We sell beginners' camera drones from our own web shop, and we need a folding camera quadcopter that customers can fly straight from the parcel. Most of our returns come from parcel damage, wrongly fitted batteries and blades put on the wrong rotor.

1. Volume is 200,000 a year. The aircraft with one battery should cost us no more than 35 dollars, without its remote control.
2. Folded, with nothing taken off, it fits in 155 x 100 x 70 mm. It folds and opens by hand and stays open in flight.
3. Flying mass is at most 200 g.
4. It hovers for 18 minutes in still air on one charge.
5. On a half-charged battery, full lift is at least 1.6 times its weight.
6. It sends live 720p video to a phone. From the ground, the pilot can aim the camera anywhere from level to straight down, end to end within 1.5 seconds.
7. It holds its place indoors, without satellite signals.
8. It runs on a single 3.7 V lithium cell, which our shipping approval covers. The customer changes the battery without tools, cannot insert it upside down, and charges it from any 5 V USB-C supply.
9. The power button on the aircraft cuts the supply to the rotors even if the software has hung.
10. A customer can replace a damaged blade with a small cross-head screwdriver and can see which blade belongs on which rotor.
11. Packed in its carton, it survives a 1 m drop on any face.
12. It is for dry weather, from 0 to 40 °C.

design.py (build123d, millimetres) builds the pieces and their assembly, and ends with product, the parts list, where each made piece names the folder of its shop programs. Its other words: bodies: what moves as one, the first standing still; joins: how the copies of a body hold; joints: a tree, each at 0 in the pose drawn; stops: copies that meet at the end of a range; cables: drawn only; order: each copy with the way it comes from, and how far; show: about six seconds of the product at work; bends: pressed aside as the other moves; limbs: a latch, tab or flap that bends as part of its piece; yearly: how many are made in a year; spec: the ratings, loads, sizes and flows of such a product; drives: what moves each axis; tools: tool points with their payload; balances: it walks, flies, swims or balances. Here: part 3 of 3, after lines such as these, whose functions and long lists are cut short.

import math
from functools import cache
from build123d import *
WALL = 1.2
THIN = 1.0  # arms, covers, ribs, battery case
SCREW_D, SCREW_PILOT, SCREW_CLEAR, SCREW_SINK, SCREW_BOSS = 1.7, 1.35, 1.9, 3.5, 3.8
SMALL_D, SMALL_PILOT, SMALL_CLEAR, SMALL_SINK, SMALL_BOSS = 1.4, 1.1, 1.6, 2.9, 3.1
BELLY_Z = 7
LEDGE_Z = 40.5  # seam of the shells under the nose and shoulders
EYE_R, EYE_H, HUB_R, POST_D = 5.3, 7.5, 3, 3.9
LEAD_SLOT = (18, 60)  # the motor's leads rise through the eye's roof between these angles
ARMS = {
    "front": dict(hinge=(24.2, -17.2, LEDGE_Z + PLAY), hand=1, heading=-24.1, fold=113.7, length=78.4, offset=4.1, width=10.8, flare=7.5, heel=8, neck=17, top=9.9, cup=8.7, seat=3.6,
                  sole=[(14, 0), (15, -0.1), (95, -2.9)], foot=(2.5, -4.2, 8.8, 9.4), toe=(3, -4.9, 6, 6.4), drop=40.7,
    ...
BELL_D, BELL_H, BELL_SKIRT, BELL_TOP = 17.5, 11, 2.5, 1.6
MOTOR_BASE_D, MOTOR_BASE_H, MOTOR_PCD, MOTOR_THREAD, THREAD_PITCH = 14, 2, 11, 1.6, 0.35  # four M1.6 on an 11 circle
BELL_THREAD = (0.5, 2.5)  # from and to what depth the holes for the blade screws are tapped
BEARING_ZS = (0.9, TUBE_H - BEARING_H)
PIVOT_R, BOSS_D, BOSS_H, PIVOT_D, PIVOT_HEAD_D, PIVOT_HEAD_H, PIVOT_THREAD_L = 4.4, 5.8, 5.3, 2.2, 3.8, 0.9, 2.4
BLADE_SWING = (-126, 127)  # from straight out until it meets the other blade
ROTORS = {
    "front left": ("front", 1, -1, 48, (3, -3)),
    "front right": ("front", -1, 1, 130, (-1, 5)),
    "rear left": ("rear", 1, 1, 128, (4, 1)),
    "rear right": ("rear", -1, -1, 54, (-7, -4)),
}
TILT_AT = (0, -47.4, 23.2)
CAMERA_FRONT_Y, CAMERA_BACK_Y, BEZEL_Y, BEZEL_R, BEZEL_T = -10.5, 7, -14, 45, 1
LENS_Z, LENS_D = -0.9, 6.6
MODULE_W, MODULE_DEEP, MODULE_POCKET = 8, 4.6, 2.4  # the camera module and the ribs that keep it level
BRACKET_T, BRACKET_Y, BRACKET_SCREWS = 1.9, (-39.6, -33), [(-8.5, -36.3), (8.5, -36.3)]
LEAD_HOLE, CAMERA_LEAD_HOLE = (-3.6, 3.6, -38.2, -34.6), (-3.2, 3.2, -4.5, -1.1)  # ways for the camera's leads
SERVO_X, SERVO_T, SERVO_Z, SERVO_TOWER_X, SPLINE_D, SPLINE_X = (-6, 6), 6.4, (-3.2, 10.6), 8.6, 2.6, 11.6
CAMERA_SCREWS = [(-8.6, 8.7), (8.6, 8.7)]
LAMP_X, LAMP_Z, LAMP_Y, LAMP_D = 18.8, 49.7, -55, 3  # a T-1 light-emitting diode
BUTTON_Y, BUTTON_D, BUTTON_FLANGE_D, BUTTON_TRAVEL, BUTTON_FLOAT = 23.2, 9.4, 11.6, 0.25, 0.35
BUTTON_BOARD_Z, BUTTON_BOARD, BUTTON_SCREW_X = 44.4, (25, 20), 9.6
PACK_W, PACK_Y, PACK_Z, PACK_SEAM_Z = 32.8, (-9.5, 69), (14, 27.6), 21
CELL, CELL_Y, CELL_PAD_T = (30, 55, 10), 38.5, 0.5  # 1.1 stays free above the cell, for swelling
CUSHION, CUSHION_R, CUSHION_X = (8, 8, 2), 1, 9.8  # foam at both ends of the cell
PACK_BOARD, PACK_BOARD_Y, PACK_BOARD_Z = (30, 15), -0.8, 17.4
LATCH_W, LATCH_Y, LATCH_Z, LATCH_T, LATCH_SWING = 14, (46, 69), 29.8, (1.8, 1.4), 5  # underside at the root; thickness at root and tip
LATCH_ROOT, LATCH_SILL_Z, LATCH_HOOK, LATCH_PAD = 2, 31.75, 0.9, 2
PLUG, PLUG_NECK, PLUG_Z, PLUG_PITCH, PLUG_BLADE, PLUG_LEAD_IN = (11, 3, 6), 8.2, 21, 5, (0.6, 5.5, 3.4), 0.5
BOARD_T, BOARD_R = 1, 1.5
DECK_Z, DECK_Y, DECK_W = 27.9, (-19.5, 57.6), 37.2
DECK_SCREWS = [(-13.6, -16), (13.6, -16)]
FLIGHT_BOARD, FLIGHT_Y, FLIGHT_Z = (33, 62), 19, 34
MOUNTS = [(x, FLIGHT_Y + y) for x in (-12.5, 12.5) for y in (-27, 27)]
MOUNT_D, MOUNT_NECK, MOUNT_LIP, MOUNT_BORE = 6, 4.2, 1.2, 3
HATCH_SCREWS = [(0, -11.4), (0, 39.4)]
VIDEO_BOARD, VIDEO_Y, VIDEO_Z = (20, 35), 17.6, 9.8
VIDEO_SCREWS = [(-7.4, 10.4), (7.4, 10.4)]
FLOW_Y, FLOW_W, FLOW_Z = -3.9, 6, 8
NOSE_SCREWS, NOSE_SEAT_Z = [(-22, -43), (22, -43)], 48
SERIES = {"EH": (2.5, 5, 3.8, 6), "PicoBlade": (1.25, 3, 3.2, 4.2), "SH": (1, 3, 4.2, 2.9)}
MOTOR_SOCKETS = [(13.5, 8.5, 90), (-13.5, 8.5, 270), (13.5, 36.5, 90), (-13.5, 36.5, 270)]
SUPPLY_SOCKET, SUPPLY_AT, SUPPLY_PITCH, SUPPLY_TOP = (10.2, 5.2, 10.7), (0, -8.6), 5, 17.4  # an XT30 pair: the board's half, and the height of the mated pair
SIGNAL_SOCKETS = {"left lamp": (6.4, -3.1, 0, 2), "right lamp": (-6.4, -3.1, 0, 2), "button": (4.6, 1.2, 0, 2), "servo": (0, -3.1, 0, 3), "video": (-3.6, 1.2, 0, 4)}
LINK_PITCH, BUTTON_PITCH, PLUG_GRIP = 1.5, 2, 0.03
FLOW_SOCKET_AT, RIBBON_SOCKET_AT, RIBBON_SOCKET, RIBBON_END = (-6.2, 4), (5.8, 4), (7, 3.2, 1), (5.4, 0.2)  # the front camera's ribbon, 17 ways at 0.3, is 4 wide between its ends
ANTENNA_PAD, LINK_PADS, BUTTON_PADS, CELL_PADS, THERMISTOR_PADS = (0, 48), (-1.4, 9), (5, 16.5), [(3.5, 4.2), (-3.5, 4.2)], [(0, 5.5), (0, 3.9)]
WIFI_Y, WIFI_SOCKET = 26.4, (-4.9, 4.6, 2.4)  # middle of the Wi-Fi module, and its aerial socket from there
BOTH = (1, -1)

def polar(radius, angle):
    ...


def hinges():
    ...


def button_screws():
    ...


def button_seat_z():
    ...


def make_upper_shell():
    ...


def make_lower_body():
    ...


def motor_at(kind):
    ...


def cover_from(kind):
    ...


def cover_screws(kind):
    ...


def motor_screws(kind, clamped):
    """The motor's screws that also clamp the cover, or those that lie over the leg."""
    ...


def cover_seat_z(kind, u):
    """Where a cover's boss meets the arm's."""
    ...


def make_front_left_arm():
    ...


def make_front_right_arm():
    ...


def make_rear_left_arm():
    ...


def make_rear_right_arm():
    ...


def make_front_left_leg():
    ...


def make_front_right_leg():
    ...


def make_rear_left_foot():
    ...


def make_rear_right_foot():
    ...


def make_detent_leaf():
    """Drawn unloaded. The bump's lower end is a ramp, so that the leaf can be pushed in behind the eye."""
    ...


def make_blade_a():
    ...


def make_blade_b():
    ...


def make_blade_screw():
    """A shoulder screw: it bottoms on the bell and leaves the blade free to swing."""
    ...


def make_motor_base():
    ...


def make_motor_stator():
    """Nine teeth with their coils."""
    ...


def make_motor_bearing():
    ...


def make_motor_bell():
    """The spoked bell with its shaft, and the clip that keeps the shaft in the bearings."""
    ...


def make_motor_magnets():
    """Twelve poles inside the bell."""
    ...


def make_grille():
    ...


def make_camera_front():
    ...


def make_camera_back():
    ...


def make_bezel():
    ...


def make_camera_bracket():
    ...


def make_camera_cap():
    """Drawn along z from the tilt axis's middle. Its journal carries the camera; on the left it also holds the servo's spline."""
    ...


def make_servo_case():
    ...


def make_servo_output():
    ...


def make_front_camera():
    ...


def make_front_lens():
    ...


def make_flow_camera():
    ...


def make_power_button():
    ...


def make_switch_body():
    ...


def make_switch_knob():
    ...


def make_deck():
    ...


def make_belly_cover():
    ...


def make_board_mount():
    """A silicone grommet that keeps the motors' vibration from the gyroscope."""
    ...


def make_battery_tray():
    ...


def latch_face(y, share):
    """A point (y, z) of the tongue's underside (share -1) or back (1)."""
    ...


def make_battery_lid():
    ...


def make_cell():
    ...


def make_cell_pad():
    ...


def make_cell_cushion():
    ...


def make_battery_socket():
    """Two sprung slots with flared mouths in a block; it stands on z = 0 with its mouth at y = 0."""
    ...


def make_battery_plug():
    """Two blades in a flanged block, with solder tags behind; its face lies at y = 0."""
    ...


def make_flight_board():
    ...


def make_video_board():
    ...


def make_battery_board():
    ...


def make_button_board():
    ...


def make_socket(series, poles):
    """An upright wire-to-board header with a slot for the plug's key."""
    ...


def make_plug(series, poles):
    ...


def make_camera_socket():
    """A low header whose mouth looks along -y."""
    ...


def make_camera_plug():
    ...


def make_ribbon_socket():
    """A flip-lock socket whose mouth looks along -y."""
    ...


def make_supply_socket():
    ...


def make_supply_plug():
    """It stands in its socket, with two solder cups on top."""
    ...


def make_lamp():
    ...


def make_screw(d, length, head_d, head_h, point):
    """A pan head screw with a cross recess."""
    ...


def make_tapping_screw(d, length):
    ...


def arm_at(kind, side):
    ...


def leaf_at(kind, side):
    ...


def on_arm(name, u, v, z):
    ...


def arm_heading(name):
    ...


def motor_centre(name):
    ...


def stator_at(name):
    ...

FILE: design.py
def rotor_at(name, k=0):
    return Location(motor_centre(name), (0, 0, ROTORS[name][3] + 180 * k))


def blade_at(name, k):
    return rotor_at(name, k) * Location((PIVOT_R, 0, BELL_H), (0, 0, ROTORS[name][4][k]))


def upward(at):
    """The place of a screw that is driven from below."""
    return Location(at, (180, 0, 0))


def on_flight_board(x, y, turn):
    return Location((x, y, FLIGHT_Z + BOARD_T), (0, 0, turn))


CAMERA_AT = Pos(*TILT_AT)
LENS_AT = CAMERA_AT * Location((0, CAMERA_FRONT_Y + WALL, LENS_Z), (90, 0, 0))
SWITCH_AT = Pos(0, BUTTON_Y, BUTTON_BOARD_Z + BOARD_T)
PIVOTS = [(name, k) for name in ROTORS for k in (0, 1)]

if __name__ == "__main__":
    base, stator, bearing, bell, magnets = make_motor_base(), make_motor_stator(), make_motor_bearing(), make_motor_bell(), make_motor_magnets()
    blade_a, blade_b, blade_screw = make_blade_a(), make_blade_b(), make_blade_screw()
    cap, mount, lamp, leaf = make_camera_cap(), make_board_mount(), make_lamp(), make_detent_leaf()
    long_screw, screw, small_screw = make_tapping_screw(SCREW_D, 10), make_tapping_screw(SCREW_D, 5), make_tapping_screw(SMALL_D, 5)
    board_screw, mount_screw = make_tapping_screw(SMALL_D, 4), make_screw(SMALL_D, 4, 4.8, 1.1, 0.8 * SMALL_D)
    motor_screw, leg_screw = (make_screw(MOTOR_THREAD, length, 3.2, 1.3, 0.2) for length in (3, 4))
    motor_socket, motor_plug, cushion = make_socket("EH", 3), make_plug("EH", 3), make_cell_cushion()
    sockets, plugs = ({n: make("PicoBlade", n) for n in (2, 3, 4)} for make in (make_socket, make_plug))
    signal = lambda poles: [on_flight_board(*s[:3]) for s in SIGNAL_SOCKETS.values() if s[3] == poles]
    assembly = Compound(children=[
        Pos() * make_lower_body(),  # Lower body-1
        Pos() * make_upper_shell(),  # Upper shell-1
        Pos() * make_grille(),  # Grille-1
        Pos() * make_deck(),  # Deck-1
        Pos() * make_belly_cover(),  # Belly cover-1
        Pos(0, BUTTON_Y, button_seat_z() - BUTTON_FLOAT) * make_power_button(),  # Power button-1
        *[Location((side * LAMP_X, LAMP_Y, LAMP_Z), (90, 0, 0)) * lamp for side in BOTH],  # Nose lamp
        arm_at("front", 1) * make_front_left_arm(),  # Front left arm-1
        arm_at("front", -1) * make_front_right_arm(),  # Front right arm-1
        arm_at("rear", 1) * make_rear_left_arm(),  # Rear left arm-1
        arm_at("rear", -1) * make_rear_right_arm(),  # Rear right arm-1
        arm_at("front", 1) * make_front_left_leg(),  # Front left leg-1
        arm_at("front", -1) * make_front_right_leg(),  # Front right leg-1
        arm_at("rear", 1) * make_rear_left_foot(),  # Rear left foot-1
        arm_at("rear", -1) * make_rear_right_foot(),  # Rear right foot-1
        *[leaf_at(kind, side) * leaf for kind, side, _ in hinges()],  # Detent leaf
        *[stator_at(name) * base for name in ROTORS],  # Motor base
        *[stator_at(name) * stator for name in ROTORS],  # Motor stator
        *[stator_at(name) * Pos(0, 0, z) * bearing for name in ROTORS for z in BEARING_ZS],  # Motor bearing
        *[rotor_at(name) * bell for name in ROTORS],  # Motor bell
        *[rotor_at(name) * magnets for name in ROTORS],  # Motor magnets
        *[upward(on_arm(name, *at, ARMS[r[0]]["seat"] - WALL)) * motor_screw for name, r in ROTORS.items() for at in motor_screws(r[0], False)],  # Motor screw
        *[upward(on_arm(name, *at, ARMS[r[0]]["seat"] - WALL - THIN)) * leg_screw for name, r in ROTORS.items() for at in motor_screws(r[0], True)],  # Leg screw
        *[blade_at(name, k) * blade_a for name, k in PIVOTS if ROTORS[name][2] > 0],  # Blade A
        *[blade_at(name, k) * blade_b for name, k in PIVOTS if ROTORS[name][2] < 0],  # Blade B
        *[rotor_at(name, k) * Pos(PIVOT_R, 0, BELL_H) * blade_screw for name, k in PIVOTS],  # Blade screw
        *[upward(on_arm(name, *at, cover_seat_z(r[0], at[0]) - THIN)) * small_screw for name, r in ROTORS.items() for at in cover_screws(r[0])],  # Small screw
        *[CAMERA_AT * Location((x, 1.3, z), (-90, 0, 0)) * small_screw for x, z in CAMERA_SCREWS],  # Small screw
        *[upward((x, y, z + 0.1)) * long_screw for _, _, (x, y, z) in hinges()],  # Hinge screw
        *[upward((*at, NOSE_SEAT_Z - WALL)) * screw for at in NOSE_SCREWS],  # Body screw
        *[Pos(*at, LEDGE_Z) * screw for at in BRACKET_SCREWS],  # Body screw
        *[Pos(*at, DECK_Z + WALL) * screw for at in DECK_SCREWS],  # Body screw
        *[upward((*at, BELLY_Z - WALL)) * screw for at in HATCH_SCREWS],  # Body screw
        *[Pos(*at, VIDEO_Z + BOARD_T) * board_screw for at in VIDEO_SCREWS],  # Board screw
        *[upward((*at, BUTTON_BOARD_Z)) * board_screw for at in button_screws()],  # Board screw
        CAMERA_AT * make_camera_bracket(),  # Camera bracket-1
        *[CAMERA_AT * Rot(0, 90 * side, 0) * cap for side in BOTH],  # Camera cap
        CAMERA_AT * make_camera_front(),  # Camera front-1
        CAMERA_AT * make_camera_back(),  # Camera back-1
        CAMERA_AT * make_bezel(),  # Bezel-1
        CAMERA_AT * make_servo_case(),  # Tilt servo case-1
        CAMERA_AT * Rot(0, 90, 0) * make_servo_output(),  # Tilt servo output-1
        LENS_AT * make_front_camera(),  # Front camera-1
        LENS_AT * make_front_lens(),  # Front lens-1

        upward((0, FLOW_Y, FLOW_Z)) * make_flow_camera(),  # Downward camera-1
        Pos(0, FLIGHT_Y, FLIGHT_Z) * make_flight_board(),  # Flight board-1
        *[Pos(*at, FLIGHT_Z) * mount for at in MOUNTS],  # Board mount
        *[Pos(*at, FLIGHT_Z + BOARD_T + MOUNT_LIP - 0.2) * mount_screw for at in MOUNTS],  # Mount screw
        *[on_flight_board(*s) * motor_socket for s in MOTOR_SOCKETS],  # Motor socket
        *[on_flight_board(*s) * motor_plug for s in MOTOR_SOCKETS],  # Motor plug
        *[at * sockets[2] for at in signal(2)],  # Two-pole socket
        *[at * plugs[2] for at in signal(2)],  # Two-pole plug
        signal(3)[0] * sockets[3],  # Servo socket-1
        signal(3)[0] * plugs[3],  # Servo plug-1
        signal(4)[0] * sockets[4],  # Link socket-1
        signal(4)[0] * plugs[4],  # Link plug-1
        on_flight_board(*SUPPLY_AT, 0) * make_supply_socket(),  # Supply socket-1
        on_flight_board(*SUPPLY_AT, 0) * make_supply_plug(),  # Supply plug-1
        Pos(0, VIDEO_Y, VIDEO_Z) * make_video_board(),  # Video board-1
        Pos(*FLOW_SOCKET_AT, VIDEO_Z + BOARD_T) * make_camera_socket(),  # Camera socket-1
        Pos(*FLOW_SOCKET_AT, VIDEO_Z + BOARD_T) * make_camera_plug(),  # Camera plug-1
        Pos(*RIBBON_SOCKET_AT, VIDEO_Z + BOARD_T) * make_ribbon_socket(),  # Ribbon socket-1
        Pos(0, BUTTON_Y, BUTTON_BOARD_Z) * make_button_board(),  # Button board-1
        SWITCH_AT * make_switch_body(),  # Power switch body-1
        SWITCH_AT * make_switch_knob(),  # Power switch knob-1
        Pos(0, PACK_Y[0], PLUG_Z) * make_battery_plug(),  # Battery plug-1
        Pos() * make_battery_tray(),  # Battery tray-1
        Pos() * make_battery_lid(),  # Battery lid-1
        Pos(0, CELL_Y, PACK_Z[0] + THIN) * make_cell_pad(),  # Cell pad-1
        Pos(0, CELL_Y, PACK_Z[0] + THIN + CELL_PAD_T) * make_cell(),  # Cell-1
        *[Location((side * CUSHION_X, CELL_Y - end * CELL[1] / 2, PACK_Z[0] + THIN + CELL_PAD_T + CELL[2] / 2), (90 * end, 0, 0)) * cushion for end in BOTH for side in BOTH],  # Cell cushion
        Pos(0, PACK_BOARD_Y, PACK_BOARD_Z) * make_battery_board(),  # Battery board-1
        Pos(0, PACK_Y[0] + 0.1, PACK_BOARD_Z + BOARD_T) * make_battery_socket(),  # Battery socket-1
    ])


# ---------------------------------------------------------------- product
DARK, BLACK = "#3b3c3f plastic", "#222325 plastic"
MOTOR = "brushless outrunner motor 1403, 3800 KV, 0.24 ohm, 3.7 V 3 A, with leads and plug"
SERVO = "hobby servo 2 g, 3.7 V, plastic gears, 0.02 N m"
SWITCH = "tactile switch 6 x 6 x 4.3, surface mount, 1.6 N"
FRONT_CAMERA = "camera module 720p, JPEG on a parallel bus, 17-way ribbon, 3.3 V 0.4 W"


def made(name, material, finish):
    return {name: {"folder": name.lower().replace(" ", "_"), "material": material, "finish": finish}}


def bought(what, material, finish, grams, **more):
    return {"bought": what, "material": material, "finish": finish, "grams": grams, **more}


def thread(male, d, pitch, start, end):
    return {"male": male, "d": d, "pitch": pitch, "from": list(start), "to": list(end)}


def copies(name, *numbers):
    return [f"{name}-{n}" for n in numbers]


def arm_copy(name):
    return f"{name.capitalize()} arm-1"


def cover_copy(name):
    return f"{name.capitalize()} {'leg' if ROTORS[name][0] == 'front' else 'foot'}-1"


def blade_copy(name, k):
    same = [p for p in PIVOTS if ROTORS[p[0]][2] == ROTORS[name][2]]
    return f"Blade {'A' if ROTORS[name][2] > 0 else 'B'}-{same.index((name, k)) + 1}"


pieces = {}
for piece in ("Upper shell", "Power button"):
    pieces |= made(piece, "ABS", DARK)
for piece in ("Lower body", "Grille", "Deck", "Belly cover", "Camera bracket", "Camera cap", "Camera front", "Camera back"):
    pieces |= made(piece, "ABS", BLACK)
for rotor in ROTORS:
    pieces |= made(arm_copy(rotor)[:-2], "ABS", "#2b2c2f plastic") | made(cover_copy(rotor)[:-2], "ABS", BLACK)
for piece in ("Flight board", "Video board", "Battery board", "Button board"):
    pieces |= made(piece, "FR4", "green plastic")
pieces |= made("Blade A", "PA6-GF30", "#48494c plastic") | made("Blade B", "PA6-GF30", "#48494c plastic") | made("Blade screw", "cold-heading steel C10C", "nickel")
pieces |= made("Bezel", "ABS", "#d9dadd paint") | made("Battery tray", "ABS V0", BLACK) | made("Battery lid", "ABS V0", BLACK)
pieces |= made("Board mount", "silicone", "#a9c4d8 rubber") | made("Cell pad", "foam", "black foam") | made("Cell cushion", "foam", "black foam") | made("Detent leaf", "stainless spring steel 301", "stainless steel")
pieces["Detent leaf"]["flexible"] = True
pieces["Battery tray"]["set"] = True  # its energy director melts when the lid is welded on
pieces["Blade screw"]["threads"] = [thread(True, MOTOR_THREAD, THREAD_PITCH, (0, 0, 0), (0, 0, -PIVOT_THREAD_L))]
pieces |= {
    "Motor base": bought(MOTOR, "aluminium", "black anodised", 0.8, threads=[thread(False, MOTOR_THREAD, THREAD_PITCH, (*polar(MOTOR_PCD / 2, a), 0), (*polar(MOTOR_PCD / 2, a), MOTOR_BASE_H)) for a in range(45, 360, 90)]),
    "Motor stator": bought(MOTOR, "copper on silicon steel", "#5a3420 paint", 3),
    "Motor bearing": bought(MOTOR, "bearing steel", "steel", 0.12),
    "Motor bell": bought(MOTOR, "aluminium and steel", "aluminium", 2.4, threads=[thread(False, MOTOR_THREAD, THREAD_PITCH, *((s * PIVOT_R, 0, BELL_H - deep) for deep in BELL_THREAD)) for s in BOTH]),
    "Motor magnets": bought(MOTOR, "neodymium", "nickel", 1.15),
    "Tilt servo case": bought(SERVO, "plastic, copper and steel", "#2a4fa0 plastic", 1.9),
    "Tilt servo output": bought(SERVO, "acetal", "white plastic", 0.1),
    "Front camera": bought(FRONT_CAMERA, "plastic and glass", "black plastic", 0.6),
    "Front lens": bought(FRONT_CAMERA, "glass", "#2f5a4a paint", 0.05),
    "Downward camera": bought("optical-flow camera module 480p, USB, 3.3 V 0.2 W", "plastic and glass", "black plastic", 0.4),
    "Cell": bought("lithium polymer pouch cell 103055, 3.7 V, 1800 mAh, 20C, with leads and a 10k thermistor", "foil pouch, lithium polymer", "silver foil", 34),
    "Battery socket": bought("battery blade socket, 2 poles, 15 A", "nylon and brass", "black plastic", 0.8),
    "Battery plug": bought("battery blade plug, 2 poles, 15 A, with leads", "nylon and brass", "brass", 0.7),
    "Power switch body": bought(SWITCH, "pa6", "black plastic", 0.25),
    "Power switch knob": bought(SWITCH, "pom", "grey plastic", 0.025),
    "Motor socket": bought("JST EH header, 3 poles, 3 A", "nylon and brass", "white plastic", 0.2),
    "Motor plug": bought("JST EH crimp plug, 3 poles, 3 A", "nylon and brass", "white plastic", 0.15),
    "Supply socket": bought("XT30 board connector, 2 poles, 15 A", "nylon and brass", "yellow plastic", 0.7),
    "Supply plug": bought("XT30 cable connector, 2 poles, 15 A", "nylon and brass", "yellow plastic", 0.8),
    "Ribbon socket": bought("FPC connector, 17 poles, 0.3 pitch", "nylon and brass", "black plastic", 0.04),
    "Camera socket": bought("JST SH header, 4 poles, 1 A", "nylon and brass", "white plastic", 0.08),
    "Camera plug": bought("JST SH crimp plug, 4 poles, 1 A", "nylon and brass", "white plastic", 0.05),
    "Nose lamp": {"bought": "LED 3", "finish": "white plastic"},
    "Hinge screw": {"bought": "TAPPING 1.7x10", "finish": "blackened steel"},
    "Body screw": {"bought": "TAPPING 1.7x5", "finish": "blackened steel"},
    "Small screw": {"bought": "TAPPING 1.4x5", "finish": "blackened steel"},
    "Board screw": {"bought": "TAPPING 1.4x4", "finish": "blackened steel"},
    "Motor screw": {"bought": "ISO7045 M1.6x3", "finish": "blackened steel"},
    "Leg screw": {"bought": "ISO7045 M1.6x4", "finish": "blackened steel"},
    "Mount screw": bought("washer-head tapping screw 1.4 x 4, cross recess", "steel", "zinc steel", 0.15, threads=[thread(True, SMALL_D, -0.63, (0, 0, 0), (0, 0, -4))]),
}
for piece, poles in (("Two-pole", 2), ("Servo", 3), ("Link", 4)):
    pieces[f"{piece} socket"] = bought(f"PicoBlade header, {poles} poles, 1 A", "nylon and brass", "white plastic", 0.03 * poles)
    pieces[f"{piece} plug"] = bought(f"PicoBlade crimp plug, {poles} poles, 1 A", "nylon and brass", "white plastic", 0.02 * poles)

FLIGHT_SOCKETS = [*copies("Motor socket", 1, 2, 3, 4), *copies("Two-pole socket", 1, 2, 3), "Servo socket-1", "Link socket-1", "Supply socket-1"]
FLIGHT_PLUGS = [s.replace("socket", "plug") for s in FLIGHT_SOCKETS]
CUSHIONS = copies("Cell cushion", 1, 2, 3, 4)
UP_WAY, DOWN_WAY, AHEAD, ASTERN = [0, 0, 1], [0, 0, -1], [0, -1, 0], [0, 1, 0]


def put(what, way=None, travel=20):
    what = [what] if isinstance(what, str) else what
    return {"put": what, "from": way, "travel": travel} if way else {"put": what}


bodies = {
    "frame": ["Lower body-1"],
    "camera": ["Camera front-1", "Camera back-1", "Bezel-1", "Tilt servo case-1", "Front camera-1", "Front lens-1", *copies("Small screw", 9, 10)],
    "battery": ["Battery tray-1", "Battery lid-1", "Cell pad-1", "Cell-1", *CUSHIONS, "Battery board-1", "Battery socket-1"],
    "button": ["Power button-1", "Power switch knob-1"],
}
joints, drives, stops, bends, arm_groups = [], [], [], [], []

# A rotor hovers at 6,500 rpm with 0.43 N of thrust, 3.8 mN m and 1.6 A. Motor and bridge have 0.3 ohm; cell, protection, plugs and main switch 0.04.
# At full throttle a half-charged cell (3.7 V) sags to 3.2 V and gives 8,700 rpm, 0.77 N, 6.8 mN m and 2.8 A: in all 1.8 times the weight. A fresh one gives 9,300 rpm.
ROTOR_DRIVE = {"rated": 0.0045, "peak": 0.0068, "speed": 55800}

# With the blades laid back along the arm: the turn of the pivots from square across it, and of each blade outward
STOWED = {"front": (0, -7, -6), "rear": (20, 7, 8)}


def stowed(name):
    """The joint values at which a rotor's blades lie back along its arm."""
    kind, side, turn, heading, swings = ROTORS[name]
    out = ARMS[kind]["hand"] * side
    skew, *fans = STOWED[kind]
    line = arm_heading(name) + 90 + skew * side
    spin = (line - heading + 90) % 180 - 90
    values = {f"{name} rotor": round(spin * turn, 1)}
    for k in (0, 1):
        pivot = heading + spin + 180 * k
        inner = math.sin(math.radians(pivot - arm_heading(name))) * out > 0
        values[f"{name} blade {k + 1}"] = round((arm_heading(name) + out * fans[inner] - pivot - swings[k]) % 360 - 180, 1)
    return values


def folded(name):
    return {f"{name} fold": ARMS[ROTORS[name][0]]["fold"]}


def screws_of(rotor, clamped):
    """The copies of a motor's screws that clamp the cover, or of those under the leg."""
    owners = [name for name, r in ROTORS.items() for _ in motor_screws(r[0], clamped)]
    return copies("Leg screw" if clamped else "Motor screw", *(n for n, name in enumerate(owners, 1) if name == rotor))


for n, (rotor, (kind, side, turn, _, swings)) in enumerate(ROTORS.items(), 1):
    arm, detent = f"{rotor} arm", [f"Detent leaf-{n}", arm_copy(rotor)]
    fixed = [f"Motor base-{n}", f"Motor stator-{n}", *copies("Motor bearing", 2 * n - 1, 2 * n)]
    spinning = [f"Motor bell-{n}", f"Motor magnets-{n}"]
    below, lid_screws = screws_of(rotor, False), screws_of(rotor, True) + copies("Small screw", 2 * n - 1, 2 * n)
    bodies[arm] = [arm_copy(rotor), cover_copy(rotor), *fixed, *below, *lid_screws]
    bodies[f"{rotor} bell"] = spinning + copies("Blade screw", 2 * n - 1, 2 * n)
    sense = ARMS[kind]["hand"] * side
    behind = rotor.replace("front", "rear")
    first = stowed(rotor) | (stowed(behind) | folded(behind) if kind == "front" else {})
    joints.append({"name": f"{rotor} fold", "type": "hinge", "on": "frame", "moves": arm, "at": list(on_arm(rotor, 0, 0, EYE_H / 2)), "axis": [0, 0, sense], "range": [0, ARMS[kind]["fold"]], "after": first, "holds_by": detent, "lifted": True})
    bends.append(detent)
    # Open, the arm's heel meets the wall of its pocket; folded, its motor cup lies against the body
    met = ("Lower body-1", "Upper shell-1")[::1 if kind == "front" else -1]
    stops += [{"joint": f"{rotor} fold", "at": at, "between": [arm_copy(rotor), shell]} for at, shell in zip((0, ARMS[kind]["fold"]), met)]
    joints.append({"name": f"{rotor} rotor", "type": "hinge", "on": arm, "moves": f"{rotor} bell", "at": list(motor_centre(rotor)), "axis": [0, 0, turn]})
    drives.append({"joint": f"{rotor} rotor", "by": [f"Motor stator-{n}", f"Motor bell-{n}"], **ROTOR_DRIVE})
    for k in (0, 1):
        blade = f"{rotor} blade {k + 1}"
        bodies[blade] = [blade_copy(rotor, k)]
        joints.append({"name": blade, "type": "hinge", "on": f"{rotor} bell", "moves": blade, "at": list(blade_at(rotor, k).position), "axis": UP_WAY, "range": [turn * end - swings[k] for end in BLADE_SWING][::turn], "holds_by": "load"})
    arm_groups.append({"group": arm, "steps": [put(arm_copy(rotor)), put(fixed + spinning, UP_WAY), put(below, DOWN_WAY), put(cover_copy(rotor), DOWN_WAY), put(lid_screws, DOWN_WAY)]})

joints += [
    {"name": "camera tilt", "type": "hinge", "on": "frame", "moves": "camera", "at": list(TILT_AT), "axis": [1, 0, 0], "range": [0, 90]},
    {"name": "battery", "type": "slide", "on": "frame", "moves": "battery", "at": [0, PACK_Y[1], PACK_SEAM_Z], "axis": ASTERN, "range": [0, 75], "comes_out": True, "after": {"battery latch": LATCH_SWING}, "holds_by": ["Battery lid-1", "Upper shell-1"]},
    {"name": "power button", "type": "slide", "on": "frame", "moves": "button", "at": [0, BUTTON_Y, button_seat_z()], "axis": DOWN_WAY, "range": [0, BUTTON_TRAVEL], "holds_by": ["Power switch knob-1", "Power switch body-1"]},
]
drives.append({"joint": "camera tilt", "by": ["Tilt servo output-1", "Tilt servo case-1"], "rated": 0.01, "peak": 0.02, "speed": 90})
tongue = [[-LATCH_W / 2 - 0.4, LATCH_Y[0], LATCH_Z - 1], [LATCH_W / 2 + 0.4, LATCH_Y[1] + 0.4, LATCH_SILL_Z + 3]]
limbs = [{"name": "battery latch", "of": "Battery lid-1", "box": tongue, "at": [0, *latch_face(LATCH_Y[0], 0)], "axis": [-1, 0, 0], "range": [0, LATCH_SWING]}]

joins = [
    *[[f"Nose lamp-{n}", "Grille-1", "glue"] for n in (1, 2)],
    *[[f"Camera cap-{n}", "Camera bracket-1", "glue"] for n in (1, 2)],
    ["Bezel-1", "Camera front-1", "glue"], ["Front camera-1", "Camera front-1", "glue"], ["Downward camera-1", "Belly cover-1", "glue"],
    ["Battery lid-1", "Battery tray-1", "weld"],  # by ultrasound, on the tray's energy director
    ["Cell pad-1", "Battery tray-1", "glue"], ["Cell-1", "Cell pad-1", "glue"], *[[cushion, "Cell-1", "glue"] for cushion in CUSHIONS],
    ["Battery socket-1", "Battery board-1", "solder"], ["Power switch body-1", "Button board-1", "solder"],
    *[[socket, "Flight board-1", "solder"] for socket in FLIGHT_SOCKETS],
    *[[plug, socket, "press"] for plug, socket in zip(FLIGHT_PLUGS, FLIGHT_SOCKETS)],
    ["Camera socket-1", "Video board-1", "solder"], ["Ribbon socket-1", "Video board-1", "solder"], ["Camera plug-1", "Camera socket-1", "press"],
    ["Power button-1", "Power switch knob-1", "rests"],
]

# Motors, cameras, servo and battery plug come with their leads and plugs, which are laid in with them. Other wires are soldered to their boards on the bench.
order = [
    *arm_groups,
    {"group": "camera face", "steps": [put("Camera front-1"), put(["Front camera-1", "Front lens-1"], ASTERN), put("Bezel-1", AHEAD)]},
    {"group": "camera", "steps": [put("Camera back-1"), put(["Tilt servo case-1", "Tilt servo output-1"], AHEAD), put("@camera face", AHEAD), put(copies("Small screw", 9, 10), ASTERN)]},
    {"group": "gimbal", "steps": [put("Camera bracket-1"), put("@camera", AHEAD, 30), put("Camera cap-1", [1, 0, 0]), put("Camera cap-2", [-1, 0, 0])]},
    {"group": "video unit", "steps": [put("Video board-1"), put(["Camera socket-1", "Ribbon socket-1"], UP_WAY), put("Camera plug-1", AHEAD)]},
    {"group": "belly", "steps": [put("Belly cover-1"), put("Downward camera-1", UP_WAY), put("@video unit", UP_WAY), put(copies("Board screw", 1, 2), UP_WAY)]},
    {"group": "flight unit", "steps": [put("Flight board-1"), put(FLIGHT_SOCKETS, UP_WAY), put(copies("Board mount", 1, 2, 3, 4), UP_WAY)]},
    {"group": "nose", "steps": [put("Grille-1"), put(copies("Nose lamp", 1, 2), ASTERN)]},
    {"group": "switch unit", "steps": [put("Button board-1"), put(["Power switch body-1", "Power switch knob-1"], UP_WAY)]},
    {"group": "canopy", "steps": [put("Upper shell-1"), put("Power button-1", DOWN_WAY, 45), put("@switch unit", DOWN_WAY, 40), put(copies("Board screw", 3, 4), DOWN_WAY, 40)]},
    {"group": "pack board", "steps": [put("Battery board-1"), put("Battery socket-1", UP_WAY)]},
    {"group": "padded cell", "steps": [put("Cell-1"), put(CUSHIONS[:2], AHEAD), put(CUSHIONS[2:], ASTERN)]},
    {"group": "pack", "steps": [put("Battery tray-1"), put("Cell pad-1", UP_WAY), put("@padded cell", UP_WAY), put("@pack board", UP_WAY), put("Battery lid-1", UP_WAY)]},
    put("Lower body-1"),
    put("@gimbal", [0, -1, -1], 40), put(copies("Body screw", 3, 4), UP_WAY),
    put("@belly", DOWN_WAY), put(copies("Body screw", 7, 8), DOWN_WAY),
    *[put(f"@rear {hand} arm", UP_WAY, 50) for hand in ("right", "left")], put(copies("Detent leaf", 3, 4), UP_WAY, 25),  # the deck closes over these leaves
    put("Battery plug-1", UP_WAY, 40), put("Deck-1", UP_WAY, 35), put(copies("Body screw", 5, 6), UP_WAY, 30),
    put("@flight unit", UP_WAY, 25), put(copies("Mount screw", 1, 2, 3, 4), UP_WAY),
    *[put(f"@front {hand} arm", UP_WAY, 50) for hand in ("right", "left")], put(copies("Detent leaf", 1, 2), UP_WAY, 25),
    put("@nose", UP_WAY), put(FLIGHT_PLUGS, UP_WAY),
    put("@canopy", UP_WAY, 45), put(copies("Hinge screw", 1, 2, 3, 4) + copies("Body screw", 1, 2), DOWN_WAY, 45),
    put([blade_copy(*p) for p in PIVOTS], UP_WAY), put(copies("Blade screw", *range(1, 9)), UP_WAY),
    put("@pack", ASTERN, 85),
]


def lead(d, colour, *runs):
    """A cable along straights that are joined by bends. Each run is a body and the corners that lie on it."""
    owners, points = zip(*((body, Vector(*p)) for body, corners in runs for p in corners))
    legs = [b - a for a, b in zip(points, points[1:])]
    needs = [0, *(d * max(1, 4 * math.tan(math.radians(a.get_angle(b)) / 2)) for a, b in zip(legs, legs[1:])), 0]
    fits = [1, *(min(1, leg.length / max(a + b, d)) for leg, a, b in zip(legs, needs, needs[1:])), 1]
    cuts = [need * min(a, b) for need, a, b in zip(needs, fits, fits[1:])]
    through = []
    for i, leg in enumerate(legs):
        way = leg.normalized()
        ends = [(owners[i], points[i] + way * cuts[i]), (owners[i + 1], points[i + 1] - way * cuts[i + 1])]
        if (ends[1][1] - ends[0][1]).length < d / 2:
            ends = ends[i == len(legs) - 1:][:1]
        through += [[body, [round(c, 2) for c in p], [round(c, 3) for c in way]] for body, p in ends]
    return {"d": d, "finish": f"{colour} rubber", "through": through}


def pin_top(x, y, turn, series, poles, k):
    """Where the wire of pole k leaves a plug on the flight board."""
    dx, dy = polar(SERIES[series][0] * (k - (poles - 1) / 2), turn)
    return x + dx, y + dy, FLIGHT_Z + BOARD_T + SERIES[series][3] + 1.2


def into(top, z):
    return [(*top[:2], z), top]


def signal_top(name, k):
    x, y, turn, poles = SIGNAL_SOCKETS[name]
    return pin_top(x, y, turn, "PicoBlade", poles, k)


def phase_wire(n, rotor, k):
    """From the winding through the cup's floor, along the arm and up through the eye's roof. It passes the hinge's boss on the side to which the arm folds, so folding slackens it."""
    kind, side = ROTORS[rotor][:2]
    (u, v), a, high, knee = motor_at(kind), ARMS[kind], 4.6 - 0.9 * k, ARMS[kind]["webs"][-1][1]
    row, lane, up, over = v + 0.9 * (k - 1), v + 2.7, LEAD_SLOT[0] + 7 + 14 * k, EYE_H + 2.3 - 0.45 * k
    in_arm = [(u - 5.7, row, a["seat"] + 3.3), (u - 7.6, row, a["seat"] - 1.9), (u - 13, row, a["seat"] - 1.9), (u - 18.4, lane, high), (cover_from(kind) + 3, lane, high), (knee[0], knee[1] + 0.9, high - 0.9)]
    in_arm += [(*polar(3.65, up - 3), high - 0.9), (*polar(3.65, up + 2), over)]
    in_body = [on_arm(rotor, *polar(5.4 - 0.7 * k, 70 + 11 * k - a["hand"] * a["heading"]), over)]
    top = pin_top(*MOTOR_SOCKETS[n - 1], "EH", 3, 2 - k if (side > 0) == (kind == "front") else k)
    _, y, z = in_body[-1]
    if kind == "front":
        in_body += [(top[0] + side * 0.9 * (1 - k), y, z), *into(top, z)]
    else:
        in_body += [(side * 17.6, y, z), (side * 17.6, y, top[2] + 3), *into(top, top[2] + 3)]
    return lead(0.8, ("red", "black", "white")[k], (f"{rotor} arm", [on_arm(rotor, *p) for p in in_arm]), ("frame", in_body))


# Supply rails
#   CELL: 3.7 V through the battery board's 15 A fuse and protection (it trips at 25 A, at 15 A when hot and at its lowest), the blade plug and the XT30 pair; 7 A in hover, 12 A at full throttle.
#   VM: CELL behind the flight board's main switch. Each press of the power button turns it on or off through a latch chip, without any program: off, no drive has a supply.
#   +3V0: 0.1 A from CELL, switched by the same latch, for controller, gyroscope, barometer and radio. +3V3: 0.55 A on the video board, from a step-up converter (4 V) and a regulator, which hold it down to 2.5 V on VM.
#   Charge: 5 V at the battery's USB-C socket, with a red lamp that goes out when it is done; the thermistor on the cell stops it at 45 C.
# Consumers
#   Rotor motors 1 to 4: a speed controller and three half bridges each on VM, 2.8 A; three phase wires and an EH plug each. They have no encoder or brake.
#   Tilt servo: VM and a pulse from the controller, 0.2 A, three wires. Nose lamps: VM through a resistor each and one transistor, two wires each.
#   Power button: two wires to the latch chip. Video board: four wires for VM (0.8 A), ground and a serial line, which also carries the optical flow.
#   Front camera: 3.3 V and the Wi-Fi module's parallel camera port, one ribbon. Downward camera: 3.3 V and the module's USB port, four wires. Both run at once.
#   Aerials: a quarter-wave wire on the radio, in the tail; a coaxial lead from the Wi-Fi module, whose bared end lies across the nose, 65 from the cell.
# The leads to the shell and to the belly cover have a spare loop under the hood, so that either lifts off far enough to unplug it.
# Cables and their ways
LOOP_Y, LOOP_Z, OVER_Z, AERIAL_Y = -44, 52.5, 54.2, -54
cables = [phase_wire(n, rotor, k) for n, rotor in enumerate(ROTORS, 1) for k in range(3)]
for side, colour in zip(BOTH, ("red", "black")):
    x, turn, cup = side * PLUG_PITCH / 2, DECK_Y[0] - 2, FLIGHT_Z + BOARD_T + SUPPLY_TOP - 1.2
    cables.append(lead(1.6, colour, ("frame", [(x, PACK_Y[0] - PLUG[1] - 3, PLUG_Z), (x, turn, PLUG_Z), (x, turn, cup), (x, SUPPLY_AT[1] - 1.3, cup)])))
for pads, d, colours in ((CELL_PADS, 1.2, ("red", "black")), (THERMISTOR_PADS, 0.5, ("white", "white"))):
    for k, ((x, y), colour) in enumerate(zip(pads, colours)):
        z = PACK_BOARD_Z + BOARD_T + 1.8 + 0.8 * k * (d < 1)
        cables.append(lead(d, colour, ("battery", [(x, CELL_Y - CELL[1] / 2, z), (x, y + 1, z), (x, y, PACK_BOARD_Z + BOARD_T + 0.3)])))
for k, colour in enumerate(("red", "black")):
    for side, name in zip(BOTH, ("left lamp", "right lamp")):
        x = side * LAMP_X + 2.5 * (k - 0.5)
        cables.append(lead(0.6, colour, ("frame", [(x, LAMP_Y + 4, LAMP_Z), (x, LAMP_Y + 7, LAMP_Z), (signal_top(name, k)[0], -32, LAMP_Z), *into(signal_top(name, k), LAMP_Z)])))
    x, y = BUTTON_PADS[0] + BUTTON_PITCH * (k - 0.5), BUTTON_PADS[1]
    cables.append(lead(0.6, ("black", "white")[k], ("frame", [(x, y, BUTTON_BOARD_Z), (x, y, BUTTON_BOARD_Z - 4), (x, y - 6.5, BUTTON_BOARD_Z - 4), (x, y - 6.5, LOOP_Z), (9 + k, 0, LOOP_Z), (9 + k, -20, LOOP_Z), (9 + k, -20, LOOP_Z - 5), (9 + k, -3, LOOP_Z - 5), *into(signal_top("button", k), LOOP_Z - 5)])))
RISER_Y, CHIN_X = (LEAD_HOLE[2] + LEAD_HOLE[3]) / 2, 9.3
for k, colour in enumerate(("orange", "red", "brown")):
    x, z = 0.8 * (k - 1), TILT_AT[2] - 2
    up_the_riser = [(x, RISER_Y - 0.8, LEDGE_Z - 6), (x, RISER_Y - 0.8, LEDGE_Z + 8), (x, -24, OVER_Z), *into(signal_top("servo", k), OVER_Z)]
    cables.append(lead(0.6, colour, ("camera", [(x, TILT_AT[1] + SERVO_T / 2, z), (x, RISER_Y - 1, z)]), ("frame", up_the_riser)))
HOOD_Z, VIDEO_TOP = LEDGE_Z + 3.5, VIDEO_Z + BOARD_T
(x, y), low = RIBBON_SOCKET_AT, TILT_AT[2] - 3.9
down_the_chin = [(0, RISER_Y + 1, LEDGE_Z - 6), (0, RISER_Y + 1, HOOD_Z + 2), (2, -28.5, HOOD_Z + 2), (CHIN_X, -25, DECK_Z), (CHIN_X, -19, VIDEO_TOP + 0.5), (CHIN_X, -9, VIDEO_TOP + 0.5), (x, -2, VIDEO_TOP + 0.5), (x, y, VIDEO_TOP + 0.5)]
cables.append(lead(RIBBON_END[1], "orange", ("camera", [(0, TILT_AT[1] + CAMERA_FRONT_Y + WALL + MODULE_DEEP, low), (0, RISER_Y + 1, low)]), ("frame", down_the_chin)))
for k, colour in enumerate(("red", "white", "green", "black")):
    (x, y), z, row = FLOW_SOCKET_AT, VIDEO_TOP + SERIES["SH"][3] / 2, 0.7 * (k - 1.5)
    pole, pad, top = x + SERIES["SH"][0] * (k - 1.5), LINK_PADS[0] + LINK_PITCH * (k - 1.5), signal_top("video", k)
    cables.append(lead(0.5, colour, ("frame", [(-FLOW_W / 2, FLOW_Y - 1.2 + row, FLOW_Z + 2.6), (pole, FLOW_Y - 1.2 + row, z), (pole, y - 3.7, z)])))
    up_the_chin = [(pad, LINK_PADS[1], VIDEO_Z), (pad - 0.5, LINK_PADS[1] - 1.6, VIDEO_Z - 1), (row - CHIN_X, 0, VIDEO_Z - 0.6), (row - CHIN_X, -18, VIDEO_Z - 0.4), (row - CHIN_X, -24, DECK_Z), (row - CHIN_X, -27, HOOD_Z), (row - CHIN_X, LOOP_Y, HOOD_Z)]
    cables.append(lead(0.6, colour, ("frame", up_the_chin + [(top[0] - 1, LOOP_Y, LOOP_Z - 1), (top[0] - 1, -24, OVER_Z), *into(top, OVER_Z)])))
(x, y, z), lane = WIFI_SOCKET, -VIDEO_BOARD[0] / 2 - 0.7
to_the_nose = [(x, WIFI_Y + y, VIDEO_TOP + z), (lane, WIFI_Y + y, VIDEO_TOP + z), (lane, WIFI_Y - 4, VIDEO_TOP + 0.6), (lane, -18, VIDEO_TOP + 0.6), (lane, -22, DECK_Z), (-15, -26, HOOD_Z - 1.5), (-17, AERIAL_Y, HOOD_Z - 1.5), (15.5, AERIAL_Y, HOOD_Z - 1.5)]
cables.append(lead(0.8, "grey", ("frame", to_the_nose)))
cables.append(lead(0.8, "white", ("frame", [(*ANTENNA_PAD, FLIGHT_Z + BOARD_T), (*ANTENNA_PAD, FLIGHT_Z + 9), (-9, 54, FLIGHT_Z + 9), (-7, 59, FLIGHT_Z + 7), (2.2, 59, FLIGHT_Z + 7)])))

spin = lambda turns: {f"{rotor} rotor": 360 * turns for rotor in ROTORS}
laid_back = {joint: value + (2160 if joint.endswith("rotor") else 0) for rotor in ROTORS for joint, value in stowed(rotor).items()}
show = [
    {"light": True, "seconds": 0.3},
    {"move": spin(3) | {"camera tilt": 90}, "seconds": 1.5, "steady": True},
    {"move": spin(6) | {"camera tilt": 0}, "seconds": 1.5, "steady": True},
    {"move": laid_back, "seconds": 0.8},
    {"move": folded("rear left") | folded("rear right"), "seconds": 1},
    {"move": folded("front left") | folded("front right"), "seconds": 1},
]

product = {
    "name": "Folding brushless camera quadcopter",
    "yearly": 200000,
    "pieces": pieces,
    "bodies": bodies,
    "joins": joins,
    "joints": joints,
    "stops": stops,
    "limbs": limbs,
    "bends": bends,
    "drives": drives,
    "tools": [{"on": "Camera front-1", "at": [0, TILT_AT[1] + BEZEL_Y, TILT_AT[2] + LENS_Z], "payload_kg": 0}],
    "balances": True,
    "cables": cables,
    "order": order,
    "show": show,
    "spec": {"grams": 160, "volts": 3.7, "watts": 22, "run_hours": 0.3},
}
